Indoor cats are often alone for hours, and their owners want a toy that runs like prey and that they can also steer from the sofa. We need a small remote-controlled cat toy car that carries a replaceable feather lure. It answers our present 2.4 GHz remote and also roams by itself. It turns on the spot, backs away from furniture before touching it, and carries on after a cat has thrown it on its back.

It runs on hard floors among dust and hair, so the owner must be able to take the wheels off without tools. It runs on a 3.7 V rechargeable cell, which a common screwdriver must give access to. It charges at 5 V through a USB-C socket (shell 8.94 x 3.26 mm). The plug's grip needs 12.35 x 6.5 mm free around that socket.

We assemble on our own benches, which have soldering irons, screwdrivers and small hand presses. We have no ovens, and no time for wet glue to set.

| Target | Limit |
|---|---|
| Yearly volume | 200,000 |
| Length x width x height, without lure and its mount | at most 85 x 75 x 55 mm |
| Height with lure, to pass under furniture | at most 100 mm |
| Mass with lure | at most 110 g |
| Speed on a hard floor | at least 0.8 m/s |
| Play on one charge | 1 h, driving for half of it |
| Hand leaning on the roof | 100 N |
| Push on the charging plug | 50 N |
| Pull that frees a wheel | 10 to 20 N |
| Lure mount pushed aside | 40° any way, springs back |
| Factory cost without remote | at most USD 7 |

The designer's answer:

**What the cat and the owner ask of it**

Turning on the spot calls for two wheels that are driven separately. The worst static load is a hand on the roof, 100 N, taken here at mid-length. With the rear axle 19 mm behind the middle and the nose axle 29 mm ahead, the nose wheel takes 100 x 19/48 = 40 N and each rear wheel 30 N. Hair decides the wheel fixing, and bench assembly rules out bonded or welded shells.

**Fitting two drives between the wheels**

| Choice | Option | Result |
|---|---|---|
| Drive | One motor and a steered nose | Can't turn on the spot, and needs a steering actuator |
| Drive | Two 15 mm motors end to end | Cans 30 + gear trains 16.6 = 46.6 mm; a 75 mm car has 44.8 mm between its side panels |
| Drive | Two motors crosswise, one above the other | Fits a 67 mm car: **chosen** |
| Nose | Swivelling castor | A second pivot for hair to jam |
| Nose | Fixed wheel that skids in turns | One pin: **chosen** |
| Lure mount | ABS stalk | At 40° a 3.4 mm stalk strains 2 x 0.70 x 1.7/41.5 = 5.7 % at its root, and ABS yields at 2 to 3 % |
| Lure mount | Steel spring wire | Bare ends near a cat's eyes, and an extra joint |
| Lure mount | One-piece elastomer tail | Survives that strain: **chosen** |

The motors lie 20.6 mm ahead of the axle, with their axes 11.3 mm apart in height. The cell stands upright ahead of them, which keeps weight forward of the driven wheels. The main board lies above the gearbox.

**Speed, torque and a nose that stays down**

Each motor runs free at 15,000 rpm and stalls at 1 mN·m and 0.7 A. Three spur stages, 9:27, 10:28 and 10:30, give 25.2:1. On a 38 mm tyre that is 595 rpm, or 1.18 m/s free.

- A running load of 5 mN·m a wheel asks 5/(25.2 x 0.73) = 0.27 mN·m of the motor. Speed then drops to about 0.86 m/s.
- The driver limits each motor to 0.6 A, so a wheel gives at most 0.85 x 25.2 x 0.73 = 15.6 mN·m, rated as 15.
- The car's weight holds the nose down against an estimated 12 mN·m in all, or 12/2 = 6 mN·m a wheel. Two wheels at full torque would lift it, while 4 mN·m a wheel can't start a car against the 5 mN·m running load above. The controller therefore ramps starts and reversals at 5.5 mN·m a wheel, and gives full torque only to right the car. Before release both the running load and the torque that lifts the nose have to be measured, and the limit kept between them.

At 15 mN·m the last mesh carries 15/6 = 2.5 N. With module 0.4, teeth 1.8 mm wide and a form factor of 0.3, that is about 12 MPa, where acetal and nylon teeth stand some 20 MPa. Moulded gears are enough, so the cost aim rules out bought metal gearboxes. Acetal and nylon alternate along the train, because unlike plastics wear each other less.

Each 2.5 mm output shaft runs in two greased plain bores. A wheel load of 30 N acts 4.55 mm outside the middle of the outer bore, so the shaft sees up to 137 N·mm there, about 89 MPa. Hardened steel carries that easily, and ball bearings would only add cost.

**Wheels that come off for hair**

A square drives the hub, and two acetal fingers snap into a groove near the shaft's end. Their 35° ramps should let go at 12 to 18 N, an estimate still to be tested. A collar on the hub overlaps the bearing boss by 0.6 mm to keep hair out. The silicone tyre is moulded 2.5 % tight and hooks behind the hub, so it needs no glue.

The nose wheel misses the brief: its pin is pressed in and the fork's screw lies inside the car, so it doesn't come off without tools. One that snaps out by hand has yet to be designed.

**A tail that bends and props**

The TPU stem tapers from 3.8 to 3.1 mm. With a modulus of 180 MPa, 3.8 mm at the root and 50 mm to the ring's top bar, 3EI/L³ gives about 0.04 N/mm. It keeps the overturned car from lying flat on its back, and a burst of wheel torque then has to right it. The owner pushes its two-pronged plug into the roof.

**Seeing furniture, and charging**

Two infrared emitters and a receiver look out through a smoked visor. Black tunnels run close up to it, with a gap of 0.1 mm over most of their rim, so that its own reflection doesn't blind the receiver.

The USB-C socket sits in the left side under a silicone pad, which folds open. A round front end on the panel's opening would foul the corners of a square plug grip by 1.0 mm, so the opening, pad and bezel have 2 mm corners there. The plug's 50 N bends the port board between screws 17.8 mm apart: 50 x 17.8/4 = 223 N·mm on 2.6 mm³, or 86 MPa before the socket's holes are counted. A slender rib stands 0.2 mm behind the board as a stop, but it can't carry the push alone.

**Pieces and processes at 200,000 a year**

| Pieces | Material | Process and what it asks |
|---|---|---|
| Shells, panels, bezel, nose fork, caps, sensor holder | ABS | Injection moulded; 0.6° draft on ribs and pockets |
| Visor | Smoked PC | Injection moulded, polished |
| Gearbox frame and covers, hubs, nose wheel, pinions, second gears | Acetal | Injection moulded; gates kept off running faces |
| First and output gears | PA6 | Injection moulded |
| Tail | TPU, Shore 55 D | Injection moulded, drawn along the car's length |
| Lure clip and cover | PP | Injection moulded |
| Tyres, pad | Silicone | Compression moulded |
| Output shafts | 23MnB4 steel | Cold headed, groove turned, hardened, plated |
| Nose pin | C10C steel | Cold headed, plated |
| Boards | FR4 | Etched and reflowed |
| Foam tape | Foam | Die cut |

Apart from what carries the main board, the gearbox frame repeats itself after half a turn about the car's length. Tyre, hub, cap, cover and every gear are therefore the same on both sides, which halves the tool count for these pieces.

Bought parts are the motors, 300 mAh cell, USB socket, plugs, 1.5 x 10 mm gear pins, 2 mm screws and feather.

**Leads, assembly and service**

Five leads join the main board to the cell, port board, sensor board and two motors. None crosses a moving joint.

1. Motors, gears and shafts go into the frame, and the covers are screwed on.
2. The main board and side panels go on this drive.
3. The nose fork, the taped cell, the drive and the sensor board go into the lower shell.
4. The roof closes with four screws from below.
5. Wheels, tail and lure go on last.

The same four screws open the car to reach the cell, which unplugs and peels off its tape.

**Check against the brief**

| Target | Verdict |
|---|---|
| Size without lure and mount | Met: 75 x 67 x 45.7 mm |
| Height with lure | Met: 89.5 mm |
| Mass | Met: about 95 g |
| Speed | 0.86 m/s loaded at 3.7 V, but 1.18 x 3.5/3.7 - 0.32 = 0.80 m/s at 3.5 V, so missed below that. Needs a faster motor, with the play time reworked; to be tested on a low cell |
| Play | Motors 0.38 A for half the time, plus 0.09 A: 300/280 = 1.07 h; to be tested, as the margin is thin |
| Roof, 100 N | Shafts 89 MPa, nose pin 40 x 3.9/4 over 0.33 mm³ = 118 MPa. A hand 15 mm further forward puts 71 N on the nose wheel and 210 MPa on its pin, to be checked against the wire's yield; moulded pieces to be tested |
| Plug, 50 N | To be tested |
| Wheel pull, no tools | Rear wheels to be tested; missed by the nose wheel, which has to be redesigned to snap out by hand |
| Tail at 40° | To be tested for lasting set |
| Turning on the spot, righting, sensing, remote, roaming, changing the lure | To be tested |
| Room for the USB-C plug's grip | Met: the opening is 13.2 mm high and its 2 mm corners lie ahead of the grip, so even a square-cornered grip of 12.35 x 6.5 mm has (13.2 - 12.35)/2 = 0.4 mm to spare above and below |
| Cell access, no wet glue | Met: four cross-slot screws; the only adhesive is tape |
| 5 V charging | To be tested; its circuit isn't drawn yet |
| 200,000 a year | Moulded and headed pieces suit it |
| Cost | Not costed, which must be done against USD 7 before release; served by moulded gears, plain bearings and pieces shared by both sides |

Weak spots:

- The hub fingers strain about 4 % at each wheel change, which is high for repeated use. They must become longer, and wider to keep their grip.
- The two belly pegs end 1 mm above the floor, so thick rugs will catch them.
- Keeping the nose down depends on the controller's soft start. By estimate its limit has only 0.5 mN·m a wheel to spare on either side, so the car also gathers speed slowly.

design.py (build123d, millimetres) builds the pieces and their assembly, and ends with product, the parts list, where each made piece names the folder of its shop programs. Its other words: bodies: what moves as one, the first standing still; joins: how the copies of a body hold; joints: a tree, each at 0 in the pose drawn; after: joints that move first; flexible: thin and springy; couples: gears, screws, belts and cables; rolls: how it runs on the floor; cables: drawn only; order: each copy with the way it comes from, and how far; show: about six seconds of the product at work; slack: loose by nature, but captive; along: threaded on before the wire is fixed; bends: pressed aside as the other moves; limbs: a latch, tab or flap that bends as part of its piece; yearly: how many are made in a year; spec: the ratings, loads, sizes and flows of such a product; turn: leaves its place by turning; drives: what moves each axis; tools: tool points with their payload. Part 1 of 2:

FILE: design.py
"""Remote-controlled cat toy car: two driven wheels, a nose wheel, and a springy tail with a feather.

x runs from nose to tail, the left side is -y. Drive pieces are built on the axle, with z pointing outward from the car's middle.
"""

import math
from functools import cache

from build123d import *


DRAFT = 0.6  # degrees, on ribs, bosses and pockets
SLOPE = math.tan(math.radians(DRAFT))
FIT, LEAD = 0.1, 0.3  # play between mouldings that locate each other, and the lead-in on their edges
GRIP = 0.06  # interference of the light push fits that keep motors, panels and sensor holder on while the car is put together

# Body: a stadium in side view, crowned across
BODY_R, BODY_END, BODY_SIDE = 22, 15, 20  # end radius, x of the end centres, half width
SEAM, BELLY = 23.7, 4.6
CROWN_R, SHOULDER_R = 43, 20
WALL = 1.6
TONGUE, TONGUE_HIGH, TONGUE_ROOT = 0.75, 0.9, 2.5  # lap of the seam, and how far its inner face runs up into the wall
PEG_X, PEG_Y, PEG_TIP, PEG_D, PEG_TIP_D = -17.5, 12.5, 1, 4.4, 2.2

# Thread-forming screws
SCREW_D, PILOT_D, CLEAR_D, HEAD_D, BOSS_D = 2, 1.6, 2.2, 3.8, 4.2
SHELL_SCREWS = [(x, side * y) for x, y in ((-21.1, 8.2), (31, 9)) for side in (-1, 1)]
SHELL_SEAT, LONG_SCREW, FORK_SCREW = SEAM - 2, 8, 6
TOWER_D, TOWER_BORE, SPIGOT, PILOT_TOP = 6.4, 4.3, 0.5, 32.4

# Visor
VISOR_HALF, VISOR_REAR, VISOR_LOW = 13.85, -8, 24.8
VISOR_REAR_R, VISOR_LOW_R = 8, 7
VISOR_T, LEDGE_DEEP, LEDGE_WIDE, WINDOW_REAR = 1.3, 2.6, 1.6, -24
HOOKS = [(-18, 37.2), (-27, 32.5)]  # x, and height of the catch
HOOK_WIDE, HOOK_T, HOOK_Y, BARB = 3, 1.35, 13.75, 0.35

# Side panels and pad
PANEL_R, PANEL_T = 13.3, 1.6
PANEL_BACK = BODY_SIDE - PANEL_T
LIP_R, LIP_BACK = 12.4, 17.1  # the shells' seat for a panel
TABS = [(-BODY_END, 180), (BODY_END, 0), (-10, 90), (BODY_END, 90), (-10, 270)]  # x of the foot, and direction
TAB_WIDE, TAB_T, TAB_REACH = 4, 1.1, 0.7
GROOVE_W, GROOVE_DEEP, GROOVE_PITCH, GROOVE_ANGLE, GROOVE_X, GROOVE_MARGIN = 0.6, 0.3, 2, 58, -8.6, 1.25
BAND_X, BAND_LONG, BAND_HIGH = -12, 21, 6  # the plain band of the right panel
PAD_X, PAD_LONG, PAD_HIGH, PAD_PROUD = -14.9, 19, 13.2, 0.5
PAD_CORNER = 2  # at the pad's front end, which clears the square corners of a charging plug's grip
PAD_FLOOR, BEZEL_T = 18.8, 1.1
BOLT_X, KEY_X = -18, -12.2  # the two moulded signs; the button lies behind the second
MEMBRANE_D, KEY_TRAVEL, KEY_GAP, KEY_HOLE_D = 6.4, 0.9, 0.25, 5
FLAP_X = -14.5  # the pad folds open here for the charging plug
FOLD_T, PLUNGER_D, BUNG_DEEP, SQUEEZE = 0.9, 3.2, 2.2, 0.15  # left at the fold; plunger; the flap's bung in the socket; squeeze on bung and wings
WING_X, WING_WIDE, WING_T, WING_FROM, WING_TO = -10.5, 5.6, 1, 4, 10.4  # the pad's two wings behind the panel
WING_PINS, WING_PIN_D = [(WING_X, side * 8.2) for side in (-1, 1)], 1.6
LIP_T, NOTCH_DEEP, SCOOP, SCOOP_R = 0.6, 1.4, 1.2, 5  # the flap's lip over its nail notch, and the scoop in the panel ahead of it
DOWEL_X, DOWEL_D, DOWEL_TIP = 0.5, 2, 13.4  # on the axle's height, from each panel into its gearbox cover

# Wheels
AXLE_X, TYRE_R = 19, 19
TYRE_IN, TREAD, TYRE_DOME, TYRE_FULL = 21, 23, 10.5, 2.2  # inner face, widest line, height and fullness of the dome
FLUTES, FLUTE_DEEP, FLUTE_SWEEP, FLUTE_FROM = 20, 0.4, 26, 8.5
TYRE_T, TYRE_LIP_R, TYRE_STRETCH, HUB_IN, HUB_T = 3.2, 14, 0.025, 22.6, 1.5
CAP_R, CAP_T = 7.2, 1.3
WELL_R, CAP_SEAT, CAP_SKIRT, CAP_HOOK_WIDE, CAP_HOOK_T, CAP_HOOK_BACK = 5.9, 31.5, 28.5, 3, 1.2, 4.5

# Nose wheel
NOSE_X, NOSE_R, NOSE_WIDE = -29, 6.5, 3.2
FORK_R, FORK_HALF, FORK_GAP, CHEEK_R = 8.6, 3.75, 1.85, 4
FORK_TOP, WELL_T, NOSE_PIN, NOSE_PIN_Y, NOSE_KNURL = 19.6, 1.25, 6.2, -2.75, 1.4
RECESS_IN, RECESS_OUT, RECESS_DEEP = 1.8, CHEEK_R - 0.5, 0.6  # floor of the ring recess in each side of the wheel, which keeps its gate's vestige off the cheek

# Tail
ROOT_ANGLE, TAIL_LEAN, TAIL_LONG = 45, 20, 41.5  # root on the rear dome and lean, both from upright; root to ring centre
RING_R, RING_BAR, STEM_D, NECK_D = 8.75, 3, 3.8, 3.1
FOOT_LONG, FOOT_WIDE = 8, 9.6  # seen from above
FOOT_DEEP, PLUG_LONG, PLUG_WIDE, SOCKET_LOW = 1.5, 4.6, 4.6, 30
PRONG_GAP, PRONG_ROOT, PRONG_BARB = 1.8, 34.7, 0.6
PRONG_ROOM = 0.15  # the barbs pass the socket's rim by this much before the foot seats
PRONG_CATCH = SOCKET_LOW - PRONG_ROOM
ROOT = Vector(BODY_END + BODY_R * math.sin(math.radians(ROOT_ANGLE)), 0, SEAM + BODY_R * math.cos(math.radians(ROOT_ANGLE)))
STEM = Vector(math.sin(math.radians(TAIL_LEAN)), 0, math.cos(math.radians(TAIL_LEAN)))
RING_TOP = ROOT + STEM * (TAIL_LONG + RING_R)

# Teaser, measured down from the ring's top bar
CLIP_R, LOOP_BAR, LOOP_WIDE, LOOP_TOP, LOOP_LOW, CLIP_LOW = 4.5, 1.4, 2, -1.5, -5.3, -20.4
CLIP_TURN, SLIT_Z, LATCH_Z, LATCH_LONG = 152, -3, -15.5, 5
CLIP_WALL, NIB_LOW, LATCH_REACH, LATCH_ROOT, LATCH_GAP = 1, -9.2, 1.9, -2.4, 0.8  # a latch reaches past the joint face, and is slit free back to its root
CLIP_FLOOR, BINDING_TOP, QUILL_D, BINDING_D, LATCH_X, LATCH_CATCH = 1.2, -11, 3.6, 4.8, 3.5, 0.9
PLUMES, PLUME_LONG, PLUME_SPREAD = 128, 37, 60

# Gear train, 25.2 : 1
MODULE, PRESSURE_ANGLE, SHIFT, BACKLASH = 0.4, 20, 0.4, 0.03
STAGES = [(9, 27), (10, 28), (10, 30)]
CENTRES = [MODULE * ((small + large) / 2 + SHIFT) for small, large in STAGES]
MOTOR_Y, FIRST_ANGLE, SECOND_ANGLE = 5.65, 141, 196  # the train zigzags, so that it passes by the solder tags of the other side's motor
SECOND = Vector(CENTRES[2], 0).rotate(Axis.Z, SECOND_ANGLE)
FIRST = SECOND + Vector(CENTRES[1], 0).rotate(Axis.Z, FIRST_ANGLE)
MOTOR_ANGLE = 180 - math.degrees(math.asin((MOTOR_Y - FIRST.Y) / CENTRES[0]))
MOTOR_X = FIRST.X + CENTRES[0] * math.cos(math.radians(MOTOR_ANGLE))
MESHES = [MOTOR_ANGLE, FIRST_ANGLE, SECOND_ANGLE]  # from each stage's wheel to its pinion
LEVELS, GEAR_WIDE, END_PLAY, THRUST = [9, 11.35, 13.7], 1.8, 0.15, 0.15  # underside of each stage's wheel; play at each end; how far hubs and pinions stand past a wheel
GATE_R, GATE_WAY, GATE_ROOM = 1.6, 0.8, 0.4  # each gear is gated on one end, at this radius; width and depth of the relief that the gate's vestige runs in
PIN_D, PIN_LONG, PIN_ROOM, FIRST_FOOT, SECOND_FOOT = 1.5, 10, 10.3, 6, 7.1  # ISO 2338 allows 9.75 to 10.25
RUN, GEAR_RUN = 0.15, 0.08  # play in the nose wheel, and in the gears' bores and the shafts' bearings
SHAFT_D, SHAFT_FOOT, SHAFT_END = 2.5, 0.75, 31.1
SQUARE, SQUARE_FROM, SQUARE_TO, SOCKET_TO = 2, 21.5, 27, 26  # four flats drive the hub
DETENT_D, DETENT_FROM, DETENT_TO, FINGER_WIDE, FINGER_RAMP = 1.2, 29, 30.1, 1.2, 35  # on this ramp a wheel pulls off with 12 to 18 N
FINGER_CREST, FINGER_LAND = DETENT_TO - (BARB + FIT / 2) / math.tan(math.radians(FINGER_RAMP)), 0.1

# Motor (N20 can) and gearbox
CAN_D, CAN_FLAT, CAN_LONG, CAN_FRONT, CAN_BOSS_D, ROTOR_D, TAG_X, TAG_LONG = 12, 10, 15, 7.7, 5, 1, 4.2, 1.1
FRAME_HALF, BOX_WALL, LOBE_R = 8.7, 1.15, 2.9
FIRST_R, SECOND_R, CHAMBER_R = [MODULE * (large / 2 + 2) for _, large in STAGES]  # room round each wheel
ROOMS = [(FIRST.X, FIRST.Y, FIRST_R), (SECOND.X, SECOND.Y, SECOND_R), (0, 0, CHAMBER_R)]
BOX_R = CHAMBER_R + BOX_WALL
BLOCK_X, BLOCK_Y = CAN_D / 2 + 1.35, MOTOR_Y + CAN_FLAT / 2 + 1.35
COVER_IN, COVER_OUT, BEARING_D, BEARING_END, INNER_BEARING = 15.8, 17, 5, 21.1, 2.9
EARS, EAR_T, EAR_CORE = [(-1.2, -10.2), (-7, 10.2)], 1.5, (-6.2, 6.4)
BOARD_POSTS = [(2.5, CHAMBER_R + 0.1), (MOTOR_X + 3.5, BLOCK_Y - 0.5)]  # x, and height of the foot

# Boards and cell
BOARD_T = 1
MAIN_X, MAIN_Z, MAIN_LONG, MAIN_WIDE, BOARD_SCREW = 8.5, 35.5, 35, 26, 5
POST_TOP = MAIN_Z - TYRE_R
MAIN_HOLES = [(AXLE_X + x - MAIN_X, 0) for x, _ in BOARD_POSTS]
PORT_X, PORT_BACK, PORT_LONG, PORT_HIGH, PORT_SCREW_Z = -16, 12.1, 15.5, 23, 8.9
USB_X, USB_LONG, USB_WIDE, USB_HIGH, KEY_HIGH = -19, 8.94, 3.26, 5.5, 2.5  # USB Type-C receptacle shell
MOUTH_LONG, MOUTH_WIDE, BLADE_LONG, BLADE_T = 8.34, 2.56, 6.69, 0.7  # its mouth and tongue
SENSOR_BACK, SENSOR_Z, SENSOR_WIDE, SENSOR_HIGH = -25.5, 29.7, 21, 14
EYE_Y, EYE_UP, EYE_D, HOOD_HALF, HOOD_LOW, HOOD_TOP = 5.8, 0.3, 3.7, 2.65, -4.2, 3.6
HOLDER_DEEP, HOLDER_T, HOLDER_PEG_D, HOLDER_PEGS = 9.5, 1.2, 1.4, [(-6.6, -4.2), (6.6, -4.2)]
HOLDER_WAY = EYE_Y + EYE_D / 2 + HOLDER_T + 0.4  # half the gap in the visor's ledge that lets the roof down over the holder
CELL_X, CELL_Y, CELL_T, CELL_WIDE, CELL_LONG = -13.7, 1.6, 7, 20, 27  # lithium polymer cell 702025, 2 longer with its protection board
SOCKET_X, SOCKET_Y, MOTOR_SOCKET_X, SH_PITCH, EZ_PITCH = -13.4, 8.9, -6.6, 1, 1.2  # on the main board: JST SH sockets, and Molex Pico-EZmate for the cell
SH_MOUTH, SH_GRIP, SH_AXIS, EZ_MOUTH, EZ_AXIS = 2.6, 2, 1.46, 2.05, 0.8  # from a socket's middle, and above its board
WIRE_D, CELL_WIRE_D, BEND = 0.6, 0.8, 2.1  # 30 and 28 AWG
SENSOR_SOCKET_UP, PORT_WIRE_X, PORT_WIRE_UPS = 2.6, -9.5, (3.4, 1.8, 0.2)
TAPE_LONG, TAPE_WIDE, TAPE_T, TAPE_CORNER = 11, 9, 1, 1
FLOOR = BELLY + WALL

LOW = (Align.CENTER, Align.CENTER, Align.MIN)
HIGH = (Align.CENTER, Align.CENTER, Align.MAX)
SIDE_VIEW = Plane(origin=(0, 0, SEAM), x_dir=(1, 0, 0), z_dir=(0, -1, 0))


def polar(radius, degrees):
    return radius * math.cos(math.radians(degrees)), radius * math.sin(math.radians(degrees))


def rib(x0, x1, y0, y1, tip, root):
    """A drafted block along z, with these sizes at its tip."""
    grow = 2 * SLOPE * abs(tip - root)
    with BuildPart() as block:
        with BuildSketch(Plane(((x0 + x1) / 2, (y0 + y1) / 2, root), (1, 0, 0), (0, 0, tip - root))):
            Rectangle(abs(x1 - x0) + grow, abs(y1 - y0) + grow)
        extrude(amount=abs(tip - root), taper=DRAFT)
    return block.part


def boss(x, y, d, tip, root):
    """A drafted post or core pin along z, with this diameter at its tip."""
    with BuildPart() as post:
        with Locations(Plane((x, y, root), (1, 0, 0), (0, 0, tip - root))):
            Cone(d / 2 + SLOPE * abs(tip - root), d / 2, abs(tip - root), align=LOW)
    return post.part


def bore(x, y, d, mouth, floor, lead=0.3, narrows=0.0):
    """A hole along z with a lead-in at its mouth; it is straight unless its radius narrows toward the floor."""
    deep = abs(mouth - floor)
    with BuildPart() as hole:
        with BuildSketch(Plane.XZ):
            Polygon((0, 0), (d / 2 + lead, 0), (d / 2, lead), (d / 2 - narrows, deep), (0, deep), align=None)
        revolve(axis=Axis.Z)
    return hole.part.moved(Plane((x, y, mouth), (1, 0, 0), (0, 0, floor - mouth)).location)


def pilot(x, y, mouth, floor):
    """The drafted hole for a thread-forming screw, with a lead-in."""
    return bore(x, y, PILOT_D + 0.06, mouth, floor, narrows=SLOPE * abs(mouth - floor))


def turned(*points):
    """A solid of revolution about z through (radius, z) corners."""
    with BuildPart() as solid:
        with BuildSketch(Plane.XZ):
            with BuildLine():
                Polyline(*points, close=True)
            make_face()
        revolve(axis=Axis.Z)
    return solid.part


# ---------------------------------------------------------------- the body's form


def crown(depth, side):
    """Five points (radius, y) on half of the body's section, at a depth under the skin and out to y = side: apex, crown, tangent point, shoulder, end."""
    low, arm = BODY_R - CROWN_R, CROWN_R - SHOULDER_R
    reach = math.hypot(BODY_SIDE, PANEL_R - low)
    meet = math.atan2(BODY_SIDE, PANEL_R - low) - math.acos((arm**2 + reach**2 - SHOULDER_R**2) / (2 * arm * reach))
    r, y = low + arm * math.cos(meet), arm * math.sin(meet)
    end = math.asin((side - y) / (SHOULDER_R - depth))
    top = [(low + (CROWN_R - depth) * math.cos(a), (CROWN_R - depth) * math.sin(a)) for a in (0, meet / 2, meet)]
    return top + [(r + (SHOULDER_R - depth) * math.cos(a), y + (SHOULDER_R - depth) * math.sin(a)) for a in ((meet + end) / 2, end)]


def half_section(depth, side):
    apex, _, meet, shoulder, end = crown(depth, side)
    flip = lambda p: (p[0], -p[1])
    with BuildSketch() as section:
        with BuildLine():
            ThreePointArc(flip(meet), apex, meet)
            ThreePointArc(meet, shoulder, end)
            Polyline(end, (0, side), (0, -side), flip(end))
            ThreePointArc(flip(end), flip(shoulder), flip(meet))
        make_face()
    return section.face()


@cache
def skin(depth=0.0, side=None):
    """The whole body as a solid, or what lies deeper than depth in it."""
    section = half_section(depth, side or BODY_SIDE - 1.3 * depth)
    with BuildPart() as body:
        for turn in (0, 180):
            end = Location((0, 0, SEAM), (0, turn, 0)) * Location((BODY_END, 0, 0), (0, -90, 0))
            revolve(section.moved(end), Axis(end.position, (0, 1, 0)), 180)
            extrude(section.moved(end), 2 * BODY_END, dir=(-1 if turn == 0 else 1, 0, 0))
        split(bisect_by=Plane.XY.offset(BELLY + depth), keep=Keep.TOP)
    return body.part


def seam_band(outer, inner, high):
    """A strip that hangs from the seam round nose and rear, between two depths under the skin."""
    with BuildPart() as band:
        for turn in (0, 180):
            end = Location((0, 0, SEAM), (0, 0, turn)) * Location((BODY_END, 0, 0))
            extrude(half_section(outer, LIP_BACK - 0.6).moved(end), high, dir=(0, 0, -1))
            extrude(half_section(inner, LIP_BACK - 0.6).moved(end), high, dir=(0, 0, -1), mode=Mode.SUBTRACT)
    return band.part


def stadium(radius, y0, y1):
    """The panels' outline at this radius, from y0 to y1."""
    with BuildPart() as prism:
        with BuildSketch(SIDE_VIEW.offset(-y1)):
            SlotCenterToCenter(2 * BODY_END, 2 * radius)
        extrude(amount=y1 - y0)
    return prism.part


def between_flanks(y, slope):
    """All between two drafted sides that stand at y at the panels' top and bottom, and lean out toward the seam."""
    with BuildPart() as prism:
        with BuildSketch(Plane.YZ):
            with BuildLine():
                side = [(y + slope * (PANEL_R - abs(up)), SEAM + up) for up in (-25, 0, 25)]
                Polyline(*side, *[(-y, z) for y, z in reversed(side)], close=True)
            make_face()
        extrude(amount=40, both=True)
    return prism.part


@cache
def hull():
    """Both shells' common wall, with the seats and notches for the panels."""
    with BuildPart() as shell:
        add(skin())
        add(skin(WALL, LIP_BACK + 0.3) & between_flanks(LIP_BACK, SLOPE), mode=Mode.SUBTRACT)
        add(stadium(LIP_R, -30, 30), mode=Mode.SUBTRACT)
        add(stadium(PANEL_R, -30, 30) - between_flanks(PANEL_BACK - FIT, -SLOPE), mode=Mode.SUBTRACT)
        with BuildSketch(SIDE_VIEW):
            for x, way in TABS:
                with Locations(Location((x, 0), way)):
                    Rectangle(PANEL_R + 1, TAB_WIDE + 0.6, align=(Align.MIN, Align.CENTER))
            SlotCenterToCenter(2 * BODY_END, 2 * PANEL_R, mode=Mode.INTERSECT)
        extrude(amount=BODY_SIDE - 1, both=True, mode=Mode.SUBTRACT)
    return shell.part


@cache
def visor_outline(inset=0.0, low=None):
    """The visor's edge as a drafted prism along z; with low, it runs square down to that height."""
    top, half, rear = SEAM + BODY_R + 1, VISOR_HALF - inset, VISOR_REAR - inset
    with BuildPart() as prism:
        with BuildSketch(Plane((rear, 0, top), (-1, 0, 0), (0, 0, -1))) as plan:
            Rectangle(40, 2 * half, align=(Align.MIN, Align.CENTER))
            fillet(plan.vertices().group_by(Axis.X)[0], VISOR_REAR_R - inset)
        extrude(amount=top - (low or VISOR_LOW + inset), taper=DRAFT)
        if low is None:
            fillet(prism.edges().group_by(Axis.Z)[0].sort_by(Axis.X)[1:], VISOR_LOW_R - inset)
    return prism.part


def foot_outline(grow, low=25):
    """The tail's foot seen from above, as a prism."""
    with BuildPart() as prism:
        with BuildSketch(Plane.XY.offset(low)):
            with Locations((ROOT.X - 0.3, 0)):
                Ellipse(FOOT_LONG / 2 + grow, FOOT_WIDE / 2 + grow)
        extrude(amount=50 - low)
    return prism.part


def root_plane(lift, angle=ROOT_ANGLE):
    return Plane(ROOT, (0, 1, 0), (math.sin(math.radians(angle)), 0, math.cos(math.radians(angle)))).offset(lift)


def mudguard(radius, half, corner):
    """The upper half of a wheel-shaped solid about the nose axle, continued straight down."""
    with BuildPart() as guard:
        with BuildSketch(Plane.XY.offset(NOSE_R)) as plan:
            with Locations((NOSE_X, 0)):
                Polygon((0, -half), (radius, 0.15 - half), (radius, half - 0.15), (0, half), align=None)
            fillet(plan.vertices().group_by(Axis.X)[-1], corner)
        section = plan.sketch.face()
        revolve(section, Axis((NOSE_X, 0, NOSE_R), (0, -1, 0)), 180)
        extrude([section, section.mirror(Plane.YZ.offset(NOSE_X))], NOSE_R, dir=(0, 0, -1))
    return guard.part


# ---------------------------------------------------------------- shells


def sensor_window():
    """The opening behind the visor. Where the sensor holder passes, it runs down to the visor's edge."""
    with BuildPart() as window:
        add(visor_outline(LEDGE_WIDE))
        add(visor_outline() & rib(-40, SENSOR_BACK, -HOLDER_WAY, HOLDER_WAY, SENSOR_Z, SEAM - 1))
        split(bisect_by=Plane.YZ.offset(WINDOW_REAR), keep=Keep.BOTTOM)
    return window.part


def nose_room(depth):
    """What lies deeper than depth behind the nose's seam, as an upright prism."""
    with BuildPart() as room:
        extrude(half_section(depth, LIP_BACK - 0.6).moved(Location((-BODY_END, 0, SEAM), (0, 0, 180))), BODY_R, both=True)
    return room.part


def hook_ways():
    """Room for the visor's hooks to pass the ledge and bend."""
    with BuildPart() as ways:
        add([rib(x - HOOK_WIDE / 2 - 0.15, x + HOOK_WIDE / 2 + 0.15, side * (HOOK_Y - HOOK_T - 0.7), side * (HOOK_Y + 1), catch - 0.5, SEAM + BODY_R) for x, catch in HOOKS for side in (-1, 1)])
        add(visor_outline(0, SEAM), mode=Mode.INTERSECT)
    return ways.part


def tail_slot():
    return rib(ROOT.X - PLUG_LONG / 2, ROOT.X + PLUG_LONG / 2, -PLUG_WIDE / 2, PLUG_WIDE / 2, SOCKET_LOW, 45)


def tail_socket():
    """The block round the tail's slot, with the square rim that its prongs hook under."""
    half, roof = PLUG_WIDE / 2, SEAM + BODY_R
    return rib(ROOT.X - PLUG_LONG / 2 - 1.2, ROOT.X + PLUG_LONG / 2 + 3, -half - 1.2, half + 1.2, SOCKET_LOW, roof)


def boss_cores(grow=0.0):
    """The tall front bosses are cored from above too, under the visor."""
    return [boss(x, y, 1.7 + 2 * grow, PILOT_TOP + 1.2 - grow, SEAM + BODY_R) for x, y in SHELL_SCREWS if x < 0]


def hold_downs(side):
    """Two T-shaped ribs that hold the gearbox down by the crowns of one cover."""
    with BuildPart() as ribs:
        for x, y, r in ROOMS:
            if side * y <= 0:
                x, crown_z = AXLE_X + x, TYRE_R + abs(y) + r + BOX_WALL - 0.05
                add(rib(x - 0.5, x + 0.5, side * 13.7, side * LIP_BACK, crown_z, SEAM + BODY_R))
                add(rib(x - 1.4, x + 1.4, side * (LIP_BACK - 0.6), side * (LIP_BACK + 0.4), crown_z + 0.5, SEAM + BODY_R))
    return ribs.part


def make_upper_shell():
    roof = SEAM + BODY_R
    with BuildPart() as pads:  # thicker wall under the visor and the tail's foot
        add([visor_outline(-1.2, SEAM), foot_outline(1.2, SOCKET_LOW + 1)])
        add(skin(LEDGE_DEEP), mode=Mode.SUBTRACT)
        add(rib(-40, SENSOR_BACK, -HOLDER_WAY, HOLDER_WAY, SENSOR_Z, SEAM - 1), mode=Mode.SUBTRACT)
    with BuildPart() as inside:
        add(pads.part)
        add([boss(x, y, BOSS_D, SEAM - SPIGOT, roof) for x, y in SHELL_SCREWS])
        add(tail_socket())
        for side in (-1, 1):
            add(hold_downs(side))
            add(rib(-BODY_END - 7, -BODY_END + 2.4, side * (LIP_BACK - 1), side * (LIP_BACK + 0.3), SEAM + 8, roof) - stadium(LIP_R, -30, 30))  # stiffens the rim beside the visor's hook
            for x, catch in HOOKS:
                add(rib(x - HOOK_WIDE / 2 - 1.2, x + HOOK_WIDE / 2 + 1.2, side * (HOOK_Y - 0.5), side * (HOOK_Y + 1.2), catch, roof))
        add(skin(0.6), mode=Mode.INTERSECT)
    with BuildPart() as recess:
        add(visor_outline())
        add(skin(VISOR_T + FIT), mode=Mode.SUBTRACT)
    with BuildPart() as foot:
        add(foot_outline(FIT))
        split(bisect_by=root_plane(-FOOT_DEEP), keep=Keep.TOP)
    with BuildPart() as tongue:  # it stops at the lower shell's screw towers
        add(seam_band(WALL - TONGUE, WALL + 0.1, TONGUE_HIGH + TONGUE_ROOT).moved(Pos(Z=TONGUE_ROOT)))
        with Locations([(x, y, SEAM) for x, y in SHELL_SCREWS]):
            Box(2 * TOWER_D, TOWER_D, 6, mode=Mode.SUBTRACT)
    with BuildPart() as shell:
        add(hull())
        split(bisect_by=Plane.XY.offset(SEAM), keep=Keep.TOP)
        add([inside.part, tongue.part])
        add(recess.part, mode=Mode.SUBTRACT)
        add(sensor_window(), mode=Mode.SUBTRACT)
        add(hook_ways(), mode=Mode.SUBTRACT)
        add([foot.part, tail_slot()], mode=Mode.SUBTRACT)
        add([pilot(x, y, SEAM - SPIGOT, PILOT_TOP if x < 0 else roof) & skin(WALL - 0.3) for x, y in SHELL_SCREWS], mode=Mode.SUBTRACT)  # the rear ones run up to the wall, against sink marks
        add(boss_cores(), mode=Mode.SUBTRACT)
    return shell.part


def fork_seat():
    """The pocket that the nose fork keys into."""
    return [mudguard(FORK_R + FIT, FORK_HALF + FIT, 3.3), boss(NOSE_X, 0, BOSS_D + 2 * FIT, FORK_TOP, NOSE_R + 5)]


def screw_tunnels():
    return [boss(x, y, TOWER_BORE, SHELL_SEAT, 0) for x, y in SHELL_SCREWS]


def make_lower_shell():
    cell_front, cell_back = CELL_X - CELL_T / 2, CELL_X + CELL_T / 2
    cell_left, cell_right = CELL_Y - CELL_WIDE / 2, CELL_Y + CELL_WIDE / 2
    box_front, box_low = AXLE_X + MOTOR_X - BLOCK_X, TYRE_R - BLOCK_Y
    sensor_low, sensor_front = SENSOR_Z - SENSOR_HIGH / 2, SENSOR_BACK - BOARD_T - HOLDER_T
    with BuildPart() as cradles:  # under the gearbox's round end
        add([rib(AXLE_X + 1.6, AXLE_X + BOX_R + 1, y - 0.5, y + 0.5, TYRE_R - 3, BELLY) for y in (-3, 3)])
        with BuildSketch(Plane.XZ):
            with Locations((AXLE_X - 5, TYRE_R)):
                SlotCenterToCenter(10, 2 * BOX_R)
        extrude(amount=10, both=True, mode=Mode.SUBTRACT)
    with BuildPart() as inside:
        add([boss(x, y, TOWER_D, SEAM, BELLY) for x, y in SHELL_SCREWS])
        add([mudguard(FORK_R + WELL_T, FORK_HALF + WELL_T, 4.3), boss(NOSE_X, 0, BOSS_D + 2.3, FORK_TOP + WELL_T, NOSE_R + 5)])
        add(cradles.part)
        add(rib(cell_front - TAPE_T - 1.1, cell_front - TAPE_T - 0.1, -6.5, 6.5, SEAM - 1, BELLY))  # the cell is stuck to this wall
        add(rib(NOSE_X + FORK_R + 0.6, cell_front - TAPE_T - 0.5, -6, 6, FLOOR + 4, BELLY))
        add(rib(cell_back + 0.15, box_front - 0.1, cell_left - 1, cell_right + 1, FLOOR + 4, BELLY))
        add(rib(cell_front - 2, box_front - 0.4, cell_right + 0.3, cell_right + 1.3, FLOOR + 6, BELLY))
        add(rib(cell_front - 2, box_front - 0.4, cell_left - 1.5, cell_left - 0.4, SEAM, BELLY))
        add(rib(USB_X - 0.6, USB_X + 0.6, 0.2 - PORT_BACK, 1.6 - PORT_BACK, SEAM, BELLY))
        for side in (-1, 1):
            add(rib(box_front - 0.5, box_front + 12, side * 2.5, side * 3.5, box_low, BELLY))
            add(rib(box_front - 0.5, box_front + 12, side * (FRAME_HALF + 0.1), side * (FRAME_HALF + 1.1), box_low + 1.4, BELLY))
            add(rib(sensor_front - 1.2, SENSOR_BACK + 2.6, side * (SENSOR_WIDE / 2 - 1), side * (SENSOR_WIDE / 2 + 1.2), SEAM, BELLY))
        add(skin(0.6), mode=Mode.INTERSECT)
    with BuildPart() as guides:  # the sensor board slides into these
        add([rib(sensor_front - 1.15, SENSOR_BACK + 1.15, side * (SENSOR_WIDE / 2 - 0.9), side * (SENSOR_WIDE / 2 + 1.15), SENSOR_Z - 1, SEAM) for side in (-1, 1)])
        add(rib(PORT_X - 2.2, PORT_X + 2.2, cell_left - 1.4, cell_left - 0.5, FLOOR + CELL_LONG, SEAM))  # keeps the port board's screws from the cell
    with BuildPart() as shell:
        add(hull())
        split(bisect_by=Plane.XY.offset(SEAM), keep=Keep.BOTTOM)
        add(seam_band(WALL - TONGUE - FIT, WALL + 0.4, TONGUE_HIGH + 0.1), mode=Mode.SUBTRACT)
        add([inside.part, guides.part])
        with Locations((PEG_X, -PEG_Y), (PEG_X, PEG_Y)):
            add(belly_peg())
        add(rib(sensor_front - FIT, SENSOR_BACK + FIT, -SENSOR_WIDE / 2 - FIT, SENSOR_WIDE / 2 + FIT, sensor_low, SENSOR_Z), mode=Mode.SUBTRACT)
        with BuildSketch(Plane.XY.offset(SENSOR_Z - 1)):  # lead-in of that slot
            with Locations(((sensor_front + SENSOR_BACK) / 2, 0)):
                Rectangle(BOARD_T + HOLDER_T + 2 * (FIT + 0.4), SENSOR_WIDE + 2 * (FIT + 0.4))
        extrude(amount=-0.8, taper=30, mode=Mode.SUBTRACT)
        add(fork_seat(), mode=Mode.SUBTRACT)
        add(screw_tunnels(), mode=Mode.SUBTRACT)
        add([bore(x, y, BOSS_D + 2 * FIT, SEAM, SEAM - SPIGOT, 0.3) for x, y in SHELL_SCREWS], mode=Mode.SUBTRACT)
        add([bore(x, y, CLEAR_D, SEAM - SPIGOT, SHELL_SEAT, 0.1) for x, y in SHELL_SCREWS], mode=Mode.SUBTRACT)
        add(bore(NOSE_X, 0, CLEAR_D, FORK_TOP + WELL_T, FORK_TOP, 0.1), mode=Mode.SUBTRACT)
    return shell.part


def belly_peg():
    with BuildPart() as peg:
        with Locations((0, 0, PEG_TIP)):
            Cone(PEG_TIP_D / 2, PEG_D / 2, FLOOR - 0.4 - PEG_TIP, align=LOW)
        fillet(peg.edges().filter_by(GeomType.CIRCLE).sort_by(Axis.Z)[0], PEG_TIP_D / 2)
    return peg.part


def make_visor():  # smoke-tinted: it looks black over the dark inside, but passes 15 % of the lamps' light and 85 % at 940 nm
    roof = SEAM + BODY_R
    with BuildPart() as visor:
        add(skin())
        add(skin(VISOR_T), mode=Mode.SUBTRACT)
        with BuildPart():  # hook arms, and two stops over the sensor board
            add([rib(x - HOOK_WIDE / 2, x + HOOK_WIDE / 2, side * (HOOK_Y - HOOK_T), side * (HOOK_Y + 1), catch - 1.5, roof) for x, catch in HOOKS for side in (-1, 1)])
            add([rib(SENSOR_BACK - BOARD_T - 1, SENSOR_BACK + 0.8, y - 0.6, y + 0.6, SENSOR_Z + SENSOR_HIGH / 2 + FIT, roof) for y in (-8, 8)])
            add(skin(0.5), mode=Mode.INTERSECT)
        add(visor_outline(FIT), mode=Mode.INTERSECT)
        for x, catch in HOOKS:  # barbs
            with BuildSketch(Plane.YZ.offset(x)):
                with BuildLine():
                    Polyline((HOOK_Y - 0.3, catch), (HOOK_Y + BARB, catch), (HOOK_Y + BARB, catch - 0.3), (HOOK_Y - 0.3, catch - 1.45), close=True)
                make_face()
                mirror(about=Plane.YZ)
            extrude(amount=HOOK_WIDE / 2 - 0.1, both=True)
    return visor.part


# ---------------------------------------------------------------- side panels: x as on the car, y up from the seam, z outward


def from_spine(x, y, half):
    """Distance from the middle line of a stadium."""
    return math.hypot(max(abs(x) - half, 0), y)


def groove_lines(keep_clear):
    """End points of the slanted grooves, which stop short of the rim and of what keep_clear marks."""
    dx, dy = polar(1, -GROOVE_ANGLE)
    lines = []
    for k in range(-12, 22):
        run = []
        for step in range(-320, 321):
            x, y = GROOVE_X + k * GROOVE_PITCH + dx * step / 20, dy * step / 20
            if from_spine(x, y, BODY_END) < PANEL_R - GROOVE_MARGIN - GROOVE_W / 2 and not keep_clear(x, y):
                run.append((x, y))
            elif run:
                lines += [(run[0], run[-1])] if len(run) > 20 else []
                run = []
    return lines


def panel(keep_clear):
    """The ribbed plate with its tabs, the hole for the wheel's bearing, and the dowel that clocks and keeps it on the gearbox."""
    axle = (AXLE_X, TYRE_R - SEAM)
    with BuildPart() as plate:
        with BuildSketch(Plane.XY.offset(PANEL_BACK)):
            SlotCenterToCenter(2 * BODY_END, 2 * (PANEL_R - FIT))
        extrude(amount=PANEL_T)
        chamfer(plate.edges().group_by(Axis.Z)[-1], 0.15)
        chamfer(plate.edges().group_by(Axis.Z)[0], LEAD)
        with BuildSketch(Plane.XY.offset(BODY_SIDE)):
            for a, b in groove_lines(lambda x, y: keep_clear(x, y) or math.dist((x, y), axle) < BEARING_D / 2 + 2):
                with Locations(((a[0] + b[0]) / 2, (a[1] + b[1]) / 2)):
                    SlotCenterToCenter(math.dist(a, b), GROOVE_W, rotation=-GROOVE_ANGLE)
        extrude(amount=-GROOVE_DEEP, mode=Mode.SUBTRACT)
        extrude(tab_outline(0).moved(Pos(Z=PANEL_BACK + LEAD)), PANEL_BACK + LEAD - LIP_BACK + FIT, dir=(0, 0, -1))  # tabs that hook behind the shells' rim
        with BuildPart() as hooks:
            extrude(tab_outline(TAB_REACH).moved(Pos(Z=LIP_BACK - FIT)), TAB_T, dir=(0, 0, -1))
            chamfer([edge for edge in hooks.edges().group_by(Axis.Z)[-1] if from_spine((edge @ 0.5).X, (edge @ 0.5).Y, BODY_END) > PANEL_R + TAB_REACH / 2], LEAD)
        with Locations((DOWEL_X, axle[1])):
            add(turned((0, PANEL_BACK), (DOWEL_D / 2, PANEL_BACK), (DOWEL_D / 2, DOWEL_TIP + 0.5), (DOWEL_D / 2 - LEAD, DOWEL_TIP), (0, DOWEL_TIP)))
        add(bore(*axle, BEARING_D + 0.25, PANEL_BACK, BODY_SIDE), mode=Mode.SUBTRACT)
    return plate.part


def tab_outline(reach):
    """The panel's tabs seen from the side, reaching this far beyond its edge."""
    with BuildSketch() as tabs:
        for x, way in TABS:
            with Locations(Location((x, 0), way) * Location((PANEL_R, 0))):
                Rectangle(6, TAB_WIDE)
        SlotCenterToCenter(2 * BODY_END, 2 * (PANEL_R - FIT + reach), mode=Mode.INTERSECT)
        SlotCenterToCenter(2 * BODY_END, 2 * (PANEL_R - FIT - TAB_T), mode=Mode.SUBTRACT)
    return tabs.sketch


def pad_outline(grow=0.0):
    """Round at the rear, squarer at the front."""
    half, front, rear = PAD_HIGH / 2 + grow, PAD_X - PAD_LONG / 2 - grow, PAD_X + (PAD_LONG - PAD_HIGH) / 2
    with BuildSketch() as outline:
        with BuildLine():
            Polyline((rear, half), (front, half), (front, -half), (rear, -half))
            ThreePointArc((rear, -half), (rear + half, 0), (rear, half))
        make_face()
        fillet(outline.vertices().group_by(Axis.X)[0], PAD_CORNER + grow)
    return outline.face()


def near_pad(x, y):
    """Whether a groove here would come too close to the pad's opening."""
    corner = PAD_CORNER if x < PAD_X else PAD_HIGH / 2
    return from_spine(x - PAD_X, max(abs(y) - PAD_HIGH / 2 + corner, 0), PAD_LONG / 2 - corner) < corner + GROOVE_MARGIN


def wing_outline(grow=0.0):
    with BuildSketch() as outline:
        with Locations([(WING_X, side * (WING_FROM + WING_TO) / 2) for side in (-1, 1)]):
            RectangleRounded(WING_WIDE + 2 * grow, WING_TO - WING_FROM + 2 * grow, 0.5 + grow)
    return outline.sketch


def port_posts(grow=0.0):
    return [boss(PORT_X, side * PORT_SCREW_Z, BOSS_D + 2 * grow, PORT_BACK + BOARD_T, PANEL_BACK) for side in (-1, 1)]


def make_left_panel():
    pin, pin_tip = WING_PIN_D / 2, PANEL_BACK - WING_T - 1.6
    with BuildPart() as plate:
        add(panel(near_pad))
        extrude(pad_outline().moved(Pos(Z=PANEL_BACK)), PANEL_T, dir=(0, 0, 1), mode=Mode.SUBTRACT)
        with Locations((PAD_X - PAD_LONG / 2 - SCOOP + SCOOP_R, 0, PAD_FLOOR)):  # leads a nail under the flap's lip
            Cone(SCOOP_R - SCOOP - 0.2, SCOOP_R, BODY_SIDE - PAD_FLOOR, align=LOW, mode=Mode.SUBTRACT)
        add(port_posts())
        add([pilot(PORT_X, side * PORT_SCREW_Z, PORT_BACK + BOARD_T, PANEL_BACK - 0.4) for side in (-1, 1)], mode=Mode.SUBTRACT)
        with Locations(WING_PINS):  # they pass through the pad's wings into the bezel
            add(turned((0, PANEL_BACK), (pin, PANEL_BACK), (pin, pin_tip + 0.5), (pin - LEAD, pin_tip), (0, pin_tip)))
    return plate.part


def make_port_bezel():
    """The floor under the pad. It stands on the port board, whose screws draw its jaws down on the pad's wings."""
    back, jaw, board = PANEL_BACK - BEZEL_T, PANEL_BACK - WING_T + SQUEEZE, PORT_BACK + BOARD_T
    with BuildPart() as bezel:
        extrude(pad_outline(1.2).moved(Pos(Z=back)), BEZEL_T, dir=(0, 0, 1))
        extrude(pad_outline(-FIT).moved(Pos(Z=PANEL_BACK)), PAD_FLOOR - PANEL_BACK, dir=(0, 0, 1))
        extrude(wing_outline(0.8).moved(Pos(Z=jaw)), BEZEL_T, dir=(0, 0, -1))
        extrude(wing_outline(0.2).moved(Pos(Z=jaw)), PAD_FLOOR - jaw, dir=(0, 0, 1), mode=Mode.SUBTRACT)
        add([boss(x, y, WING_PIN_D + 2, board, jaw - BEZEL_T) for x, y in WING_PINS])
        add(rib(PORT_X - PORT_LONG / 2 + 0.3, PORT_X - PORT_LONG / 2 + 1.3, -2.5, 2.5, board, back))
        add([bore(x, y, WING_PIN_D + FIT, jaw, board, 0.2) for x, y in WING_PINS], mode=Mode.SUBTRACT)
        add(port_posts(FIT), mode=Mode.SUBTRACT)
        with BuildSketch(Plane.XY.offset(PAD_FLOOR)):
            with Locations((USB_X, 0)):
                RectangleRounded(USB_WIDE + 0.4, USB_LONG + 0.4, 1.4)
            with Locations((KEY_X, 0)):
                Circle(KEY_HOLE_D / 2)
        extrude(amount=back - PAD_FLOOR, mode=Mode.SUBTRACT)
    return bezel.part


def make_right_panel():
    with BuildPart() as plate:
        add(panel(lambda x, y: abs(x - BAND_X) < BAND_LONG / 2 + GROOVE_W / 2 and abs(y) < BAND_HIGH / 2 + GROOVE_W / 2).mirror(Plane.XZ))
    return plate.part


def make_pad():
    face = BODY_SIDE + PAD_PROUD
    with BuildPart() as wings:  # clamped behind the panel, with an eye on each of its pins
        extrude(wing_outline().moved(Pos(Z=PAD_FLOOR)), PAD_FLOOR - PANEL_BACK, dir=(0, 0, -1))
        extrude(pad_outline().moved(Pos(Z=PAD_FLOOR)), PAD_FLOOR - PANEL_BACK, dir=(0, 0, -1), mode=Mode.INTERSECT)
        extrude(wing_outline().moved(Pos(Z=PANEL_BACK)), WING_T, dir=(0, 0, -1))
        add([bore(x, y, WING_PIN_D, PANEL_BACK, PANEL_BACK - WING_T, 0.2) for x, y in WING_PINS], mode=Mode.SUBTRACT)
    with BuildPart() as bung:  # squeezed in the USB socket's mouth, it keeps the flap shut
        with BuildSketch(Plane.XY.offset(PAD_FLOOR)):
            with Locations((USB_X, 0)):
                SlotOverall(MOUTH_LONG + SQUEEZE, MOUTH_WIDE + 2 * SQUEEZE, rotation=90)
        extrude(amount=-BUNG_DEEP)
        chamfer(bung.edges().group_by(Axis.Z)[0], 0.4)
        with BuildSketch(Plane.XY.offset(PAD_FLOOR - BUNG_DEEP)):
            with Locations((USB_X, 0)):
                RectangleRounded(BLADE_T + 0.3, BLADE_LONG + 0.2, 0.3)
        extrude(amount=BUNG_DEEP - 1, mode=Mode.SUBTRACT)
    with BuildPart() as pad:
        extrude(pad_outline().moved(Pos(Z=PAD_FLOOR)), face - PAD_FLOOR, dir=(0, 0, 1))
        fillet(pad.edges().group_by(Axis.Z)[-1], 0.35)
        with Locations((FLAP_X, 0, PAD_FLOOR)):  # the flap folds along this groove
            Box(1, PAD_HIGH, face - PAD_FLOOR - FOLD_T, align=LOW, mode=Mode.SUBTRACT)
        with Locations((PAD_X - PAD_LONG / 2 + NOTCH_DEEP, 0, PAD_FLOOR)):  # nail notch
            Box(3, 10, face - PAD_FLOOR - LIP_T, align=(Align.MAX, Align.CENTER, Align.MIN), mode=Mode.SUBTRACT)
        with BuildSketch(Plane.XY.offset(face)):  # sunk signs that a finger feels: charge and power
            with Locations((KEY_X, 0)):
                Circle(2.1)
                Circle(1.7, mode=Mode.SUBTRACT)
                Rectangle(1.3, 3, align=(Align.CENTER, Align.MIN), mode=Mode.SUBTRACT)
            with Locations((KEY_X, 0.55)):
                Rectangle(0.4, 3.2)
            with Locations((BOLT_X, 0)):
                Polygon((-0.2, 1.4), (-1.1, -0.2), (-0.2, -0.2), (-0.7, -1.6), (1.1, 0.5), (0.2, 0.5), (0.9, 1.4), align=None)
        extrude(amount=-0.2, mode=Mode.SUBTRACT)
        add(boss(KEY_X, 0, MEMBRANE_D, PAD_FLOOR + KEY_TRAVEL, PAD_FLOOR), mode=Mode.SUBTRACT)  # leaves a membrane that gives under a finger
        add(boss(KEY_X, 0, PLUNGER_D, PORT_BACK + BOARD_T + KEY_HIGH + KEY_GAP, PAD_FLOOR + KEY_TRAVEL))  # presses the button
        add([wings.part, bung.part])
    return pad.part

# ---------------------------------------------------------------- wheels


def dome(turn, depth=0.0):
    """Radius and z on the tyre's dome, from the tread (0) to the axis (90 degrees), at a depth under it."""
    c, s = polar(1, turn)
    return (TYRE_R - depth) * abs(c) ** (2 / TYRE_FULL), TREAD + (TYRE_DOME - depth) * abs(s) ** (2 / TYRE_FULL)


def dome_to(radius, depth=0.0, count=8):
    """Points on the dome from the tread in to this radius."""
    last = math.degrees(math.acos((radius / (TYRE_R - depth)) ** (TYRE_FULL / 2)))
    return [dome(last * k / count, depth) for k in range(count + 1)]


def under_dome(depth, radius, low, tight=0.0):
    """The solid below the dome at this depth, flat inside the radius, down to z = low; tight is the share by which it is narrower."""
    points = [(r * (1 - tight), z) for r, z in dome_to(radius, depth)]
    with BuildPart() as solid:
        with BuildSketch(Plane.XZ):
            with BuildLine():
                Spline(*points)
                Polyline(points[-1], (0, points[-1][1]), (0, low), (points[0][0] + 0.02, low), points[0])
            make_face()
        revolve(axis=Axis.Z)
    return solid.part


def fluted_ring(radius, z):
    """A line round the dome, waved by the swept flutes, which fade out toward the cap and the tread."""
    along = min(max((radius - FLUTE_FROM) / (TYRE_R - FLUTE_FROM), 0), 1)
    deep = FLUTE_DEEP * math.sin(math.pi * along**2.2) ** 0.8 if z > TREAD and 0 < along < 1 else 0
    sweep = -FLUTE_SWEEP * (0.7 * along**1.6 + 0.3 * min(max(1 - (z - TREAD) / TYRE_DOME, 0), 1))
    lean = 90 * (z - TREAD) / TYRE_DOME
    points = []
    for k in range(4 * FLUTES):
        sunk = deep * (1 - math.cos(k * math.pi / 2)) / 2
        dr, dz = polar(sunk, lean)
        points.append((*polar(radius - dr, sweep + 90 * k / FLUTES), z - dz))
    return Wire([Edge.make_spline([Vector(p) for p in points], periodic=True, parameters=list(range(len(points) + 1)))])


def make_tyre():
    round_r = TREAD - TYRE_IN
    shoulder = [(TYRE_R - round_r + r, TREAD + z) for r, z in (polar(round_r, a) for a in (-90, -60, -30))]
    with BuildPart() as tyre:
        add(Solid.make_loft([fluted_ring(r, z) for r, z in shoulder + dome_to(CAP_R - 1, count=14)]))
        add(under_dome(TYRE_T, CAP_R - 1, HUB_IN, TYRE_STRETCH), mode=Mode.SUBTRACT)
        add(turned((0, TYRE_IN - 1), (TYRE_LIP_R, TYRE_IN - 1), (TYRE_LIP_R, TREAD), (CAP_R, TREAD), (CAP_R, 40), (0, 40)), mode=Mode.SUBTRACT)
    return tyre.part


def make_hub():  # acetal, as its fingers bend each time the wheel is pulled off
    floor, flat, barb, collar = HUB_IN + 1.3, (SQUARE + FIT) / 2, SQUARE / 2 - BARB, BEARING_D / 2 + 0.3
    with BuildPart() as hollow:
        add(under_dome(TYRE_T + HUB_T, WELL_R, HUB_IN - 1))
        add(boss(0, 0, 2 * CAP_R - 0.3, HUB_IN - 1, CAP_SEAT), mode=Mode.SUBTRACT)
        with PolarLocations(0, 6, start_angle=30):
            add(rib(WELL_R, TYRE_R, -0.6, 0.6, HUB_IN + 0.5, CAP_SEAT), mode=Mode.SUBTRACT)
    with BuildPart() as windows:  # for the cap's hooks
        add([rib(side * (collar + 1.2), side * CAP_R, -CAP_HOOK_WIDE / 2 - 0.2, CAP_HOOK_WIDE / 2 + 0.2, HUB_IN - 0.5, floor) for side in (-1, 1)])
        Cylinder(WELL_R - 0.1, 2 * floor, mode=Mode.INTERSECT)
    with BuildPart() as hub:
        add(under_dome(TYRE_T, CAP_R - 1, HUB_IN))
        add(hollow.part, mode=Mode.SUBTRACT)
        add(turned((0, SQUARE_FROM), (collar, SQUARE_FROM), (collar, BODY_SIDE + 0.5), (collar + 1, BODY_SIDE + 0.5), (collar + 1.1, HUB_IN),
                   (CAP_R - 0.3, HUB_IN), (CAP_R - 0.2, CAP_SEAT), (0, CAP_SEAT)))  # well, and the collar that keeps hair out
        add(turned((0, CAP_SEAT), (WELL_R + 0.3, CAP_SEAT), (WELL_R, CAP_SEAT - 0.3), (WELL_R, CAP_SKIRT), (WELL_R - 0.1, floor), (0, floor)), mode=Mode.SUBTRACT)
        add(windows.part, mode=Mode.SUBTRACT)
        add(boss(0, 0, 4.8, SOCKET_TO, floor))
        with BuildSketch(Plane.XY.offset(SQUARE_FROM)):
            Rectangle(2 * flat, 2 * flat)
        extrude(amount=SOCKET_TO - SQUARE_FROM, mode=Mode.SUBTRACT)
        add(turned((0, SQUARE_FROM), (flat + 0.5, SQUARE_FROM), (flat - 0.1, SQUARE_FROM + 0.45), (0, SQUARE_FROM + 0.45)), mode=Mode.SUBTRACT)
        with BuildSketch(Plane.YZ):  # two fingers snap into the shaft's groove, with a ramp each way
            with BuildLine():
                Polyline((flat, SOCKET_TO), (flat + 1, SOCKET_TO), (flat + 0.9, DETENT_TO), (flat, DETENT_TO), (barb, FINGER_CREST), (barb, FINGER_CREST - FINGER_LAND), (flat, DETENT_FROM), close=True)
            make_face()
            mirror(about=Plane.YZ)
        extrude(amount=FINGER_WIDE / 2, both=True)
    return hub.part


def make_hub_cap():
    rim, top = dome_to(CAP_R)[-1][1], TREAD + TYRE_DOME
    skirt, catch = WELL_R - FIT, HUB_IN - FIT
    hook, tip = skirt - 0.1, catch - 1.3
    with BuildPart() as between_hooks:  # two hooks are left of the skirt; they catch under the hub's floor
        with Locations((0, 0, CAP_SKIRT)):
            Cylinder(CAP_R, CAP_SKIRT, align=HIGH)
        add(rib(-CAP_R, CAP_R, -CAP_HOOK_WIDE / 2, CAP_HOOK_WIDE / 2, tip, CAP_SKIRT), mode=Mode.SUBTRACT)
    with BuildPart() as cap:
        with BuildSketch(Plane.XZ):
            with BuildLine():
                under = (skirt - CAP_HOOK_T - 0.2, top - CAP_T - 0.3)
                TangentArc((0, top), (CAP_R - 0.25, rim), tangent=(1, 0))
                Polyline((CAP_R - 0.25, rim), (CAP_R - FIT, rim - 0.2), (CAP_R - FIT, CAP_SEAT), (skirt, CAP_SEAT), (hook, catch), (skirt + BARB, catch), (skirt + BARB, catch - 0.3),
                         (hook - 0.3, tip), (hook - CAP_HOOK_T, tip), under)
                TangentArc((0, top - CAP_T), under, tangent=(1, 0))
                Line((0, top - CAP_T), (0, top))
            make_face()
        revolve(axis=Axis.Z)
        add(between_hooks.part, mode=Mode.SUBTRACT)
        add(rib(-CAP_HOOK_BACK, CAP_HOOK_BACK, -CAP_HOOK_WIDE, CAP_HOOK_WIDE, CAP_SKIRT, tip), mode=Mode.SUBTRACT)  # flat backs leave the hooks room to bend in their windows
    return cap.part


def make_nose_wheel():
    half = NOSE_WIDE / 2
    with BuildPart() as wheel:
        with BuildSketch(Plane.XZ):
            with BuildLine():
                side = [(NOSE_R - half, half), (RECESS_OUT + 0.2, half), (RECESS_OUT, half - RECESS_DEEP), (RECESS_IN, half - RECESS_DEEP), (RECESS_IN - 0.2, FORK_GAP - 0.2),
                        (PIN_D / 2 + 0.3, FORK_GAP - 0.2), ((PIN_D + RUN) / 2, FORK_GAP - 0.5)]
                Polyline(*side, *[(r, -z) for r, z in reversed(side)])
                ThreePointArc((NOSE_R - half, -half), (NOSE_R, 0), (NOSE_R - half, half))
            make_face()
        revolve(axis=Axis.Z)
    return wheel.part


def make_nose_pin():  # knurled at the end that goes in last
    return make_pin(NOSE_PIN)


def wheel_slot():
    return mudguard(NOSE_R + 0.5, FORK_GAP + 0.1, 1.6)


def make_nose_fork():
    with BuildPart() as fork:
        add(mudguard(FORK_R, FORK_HALF, 3.3))
        add(skin(), mode=Mode.INTERSECT)
        with BuildSketch(Plane.XY.offset(NOSE_R)) as cheeks:
            with Locations((NOSE_X, 0)):
                Rectangle(CHEEK_R, 2 * FORK_HALF - 0.3, align=(Align.MIN, Align.CENTER))
            fillet(cheeks.vertices().group_by(Axis.X)[-1], 1.6)
        revolve(axis=Axis((NOSE_X, 0, NOSE_R), (0, 1, 0)))
        add(boss(NOSE_X, 0, BOSS_D, FORK_TOP, NOSE_R + 5))
        add(wheel_slot(), mode=Mode.SUBTRACT)
        add(pilot(NOSE_X, 0, FORK_TOP, NOSE_R * 2 + 1.35), mode=Mode.SUBTRACT)
        with Locations(Location((NOSE_X, NOSE_PIN_Y, NOSE_R), (-90, 0, 0))):  # the pin goes in from the right
            Cylinder(PIN_D / 2 - 0.01, 2 * FORK_HALF, align=LOW, mode=Mode.SUBTRACT)
    return fork.part


# ---------------------------------------------------------------- tail and teaser


def stem_section(lift, wide, thick, angle=TAIL_LEAN):
    """An oval across the tail, this far up from its root."""
    place = Plane(ROOT + STEM * lift, (0, 1, 0), root_plane(0, angle).z_dir)
    points = [place.from_local_coords((wide / 2 * c, thick / 2 * s, 0)) for c, s in (polar(1, 22.5 * k + 10) for k in range(16))]
    return Face(Wire([Edge.make_spline(points, periodic=True, parameters=list(range(17)))]))


def make_tail():  # Shore 55 D, modulus 180 MPa: 0.04 N/mm at the ring, so that it props the overturned car (0.16 N) with a tyre on the floor
    neck = TAIL_LONG - RING_R
    flare = [stem_section(*row) for row in ((-0.8, 10, 11.2, ROOT_ANGLE), (0.4, 7.8, 8.6, 43), (1.7, 6, 6.4, 39), (3.1, 4.7, 4.9, 32), (4.8, 4, 4, 24), (6.6, STEM_D, STEM_D))]
    fork = [stem_section(*row) for row in ((neck - 4.4, NECK_D, NECK_D), (neck - 3, 3.4, NECK_D), (neck - 1.6, 5, 2.9), (neck - 0.2, 8.4, 2.3))]
    with BuildPart() as stem:
        loft(flare)
        add(skin(0.2), mode=Mode.SUBTRACT)
        loft([flare[-1], fork[0]])
        loft(fork)
    with BuildPart() as foot:
        add(foot_outline(0))
        add(skin(), mode=Mode.INTERSECT)
        split(bisect_by=root_plane(-FOOT_DEEP), keep=Keep.TOP)
    with BuildPart() as plug:
        with BuildSketch(Plane.YZ.offset(ROOT.X)):
            with BuildLine():
                side = [(PLUG_WIDE / 2 + 0.1, ROOT.Z + 3), (PLUG_WIDE / 2, PRONG_CATCH), (PLUG_WIDE / 2 + PRONG_BARB, PRONG_CATCH), (PLUG_WIDE / 2 + PRONG_BARB, PRONG_CATCH - 0.6),
                        (PLUG_WIDE / 2 - 0.4, PRONG_CATCH - 2.6), (PRONG_GAP / 2, PRONG_CATCH - 2.6), (PRONG_GAP / 2, PRONG_ROOT)]
                Polyline(*side, *[(-y, z) for y, z in reversed(side)], close=True)
            make_face()
        extrude(amount=PLUG_LONG / 2, both=True)
        split(bisect_by=root_plane(0.3 - FOOT_DEEP), keep=Keep.BOTTOM)
    with BuildPart() as tail:
        add([foot.part, stem.part, plug.part])
        with Locations(Plane(ROOT + STEM * TAIL_LONG, STEM, STEM.cross(Vector(0, 1, 0)))):
            Torus(RING_R, RING_BAR / 2)
    return tail.part


def clip_loop(grow=0.0):
    """The loop that hangs on the ring; it lies in the xz plane."""
    with BuildPart() as loop:
        with BuildLine(Plane.XZ) as path:
            r = CLIP_R - LOOP_BAR / 2 - 0.02
            Line((-r, LOOP_LOW - 2), (-r, LOOP_TOP))
            ThreePointArc((-r, LOOP_TOP), (0, LOOP_TOP + r), (r, LOOP_TOP))
            Line((r, LOOP_TOP), (r, LOOP_LOW - 2))
        with BuildSketch(Plane.XY.offset(LOOP_LOW - 2)):
            with Locations((-r, 0)):
                RectangleRounded(LOOP_BAR + 2 * grow, LOOP_WIDE + 2 * grow, 0.6)
        sweep(path=path.wire())
    return loop.part


def clip_room(top=LOOP_LOW):
    """The socket's drafted bore, open at the top."""
    return boss(0, 0, 2 * (CLIP_R - CLIP_WALL) - 0.1, CLIP_LOW + CLIP_FLOOR, top)


def clip_barrel(room):
    """The socket that grips the feather's binding behind a narrow mouth; under the loop it is cut off aslant, like a nib."""
    with BuildPart() as barrel:
        add(turned((QUILL_D / 2, CLIP_LOW), (CLIP_R - 0.3, CLIP_LOW), (CLIP_R, CLIP_LOW + 0.3), (CLIP_R, LOOP_LOW), (QUILL_D / 2, LOOP_LOW)))
        add(room, mode=Mode.SUBTRACT)
        with BuildSketch(Plane.YZ):
            with BuildLine():
                side = [(0.4, LOOP_LOW + 0.8), (CLIP_R + 0.3, NIB_LOW - 0.35), (CLIP_R + 0.3, CLIP_LOW - 1)]
                Polyline(*side, *[(-y, z) for y, z in reversed(side)], close=True)
            make_face()
        extrude(amount=CLIP_R + 1, both=True, mode=Mode.INTERSECT)
        with Locations(Location((0, 0, LOOP_LOW + 0.3), (90, 0, 0))):
            Cylinder(CLIP_R - LOOP_BAR - 0.1, 3 * CLIP_R, mode=Mode.SUBTRACT)
    return barrel.part


def cover_side(gap=0.0):
    """All on the cover's side of the seam, which slants aside under the loop."""
    aside = -LOOP_WIDE / 2 - FIT - gap
    with BuildPart() as side:
        with BuildSketch(Plane.YZ):
            with BuildLine():
                Polyline((0, CLIP_LOW - 1), (0, LOOP_LOW - 4.5), (aside, LOOP_LOW - 2.3), (aside, 0), (-2 * CLIP_R, 0), (-2 * CLIP_R, CLIP_LOW - 1), close=True)
            make_face()
        extrude(amount=CLIP_R + 1, both=True)
    return side.part


def latch_prism(corners, long):
    with BuildPart() as prism:
        with BuildSketch(Plane.XY.offset(LATCH_Z)):
            with BuildLine():
                Polyline(*corners, close=True)
            make_face()
            mirror(about=Plane.YZ)
        extrude(amount=long / 2, both=True)
    return prism.part


def latch_slits():
    """Above and below each latch, from its root to the joint face."""
    with BuildPart() as slits:
        with Locations([(0, LATCH_ROOT / 2, LATCH_Z + side * (LATCH_LONG + LATCH_GAP) / 2) for side in (-1, 1)]):
            Box(2 * CLIP_R + 1, -LATCH_ROOT, LATCH_GAP)
    return slits.part


def make_clip():
    groove = LATCH_X - BARB
    with BuildPart() as room:  # the wall is thicker behind the latches, where it guides the binding, and behind the loop's legs
        add(clip_room())
        add(latch_prism([(BINDING_D / 2 + 0.05, 0), (CLIP_R, 0), (CLIP_R, CLIP_R), (BINDING_D / 2 + 0.05, CLIP_R)], 2 * (LATCH_Z - CLIP_LOW) - CLIP_FLOOR), mode=Mode.SUBTRACT)
        with Locations((-CLIP_R, 0, LOOP_LOW), (CLIP_R, 0, LOOP_LOW)):
            Box(2 * LOOP_BAR, CLIP_R, 2, align=(Align.CENTER, Align.MIN, Align.MAX), mode=Mode.SUBTRACT)
    with BuildPart() as clip:
        add(clip_barrel(room.part))
        add(cover_side(), mode=Mode.SUBTRACT)
        add(clip_loop())
        with Locations(Location((LOOP_BAR / 2 - CLIP_R, 0, SLIT_Z), (0, 30, 0))):  # the ring passes here
            Box(3, 3, 0.7, mode=Mode.SUBTRACT)
        # the latches' grooves run out to the outside, so that they draw from the mould
        add(latch_prism([(LATCH_X, -0.1), (LATCH_X, LATCH_CATCH), (groove, LATCH_CATCH), (groove, 5), (6, 5), (6, -0.1)], LATCH_LONG + 2 * FIT), mode=Mode.SUBTRACT)
    return clip.part
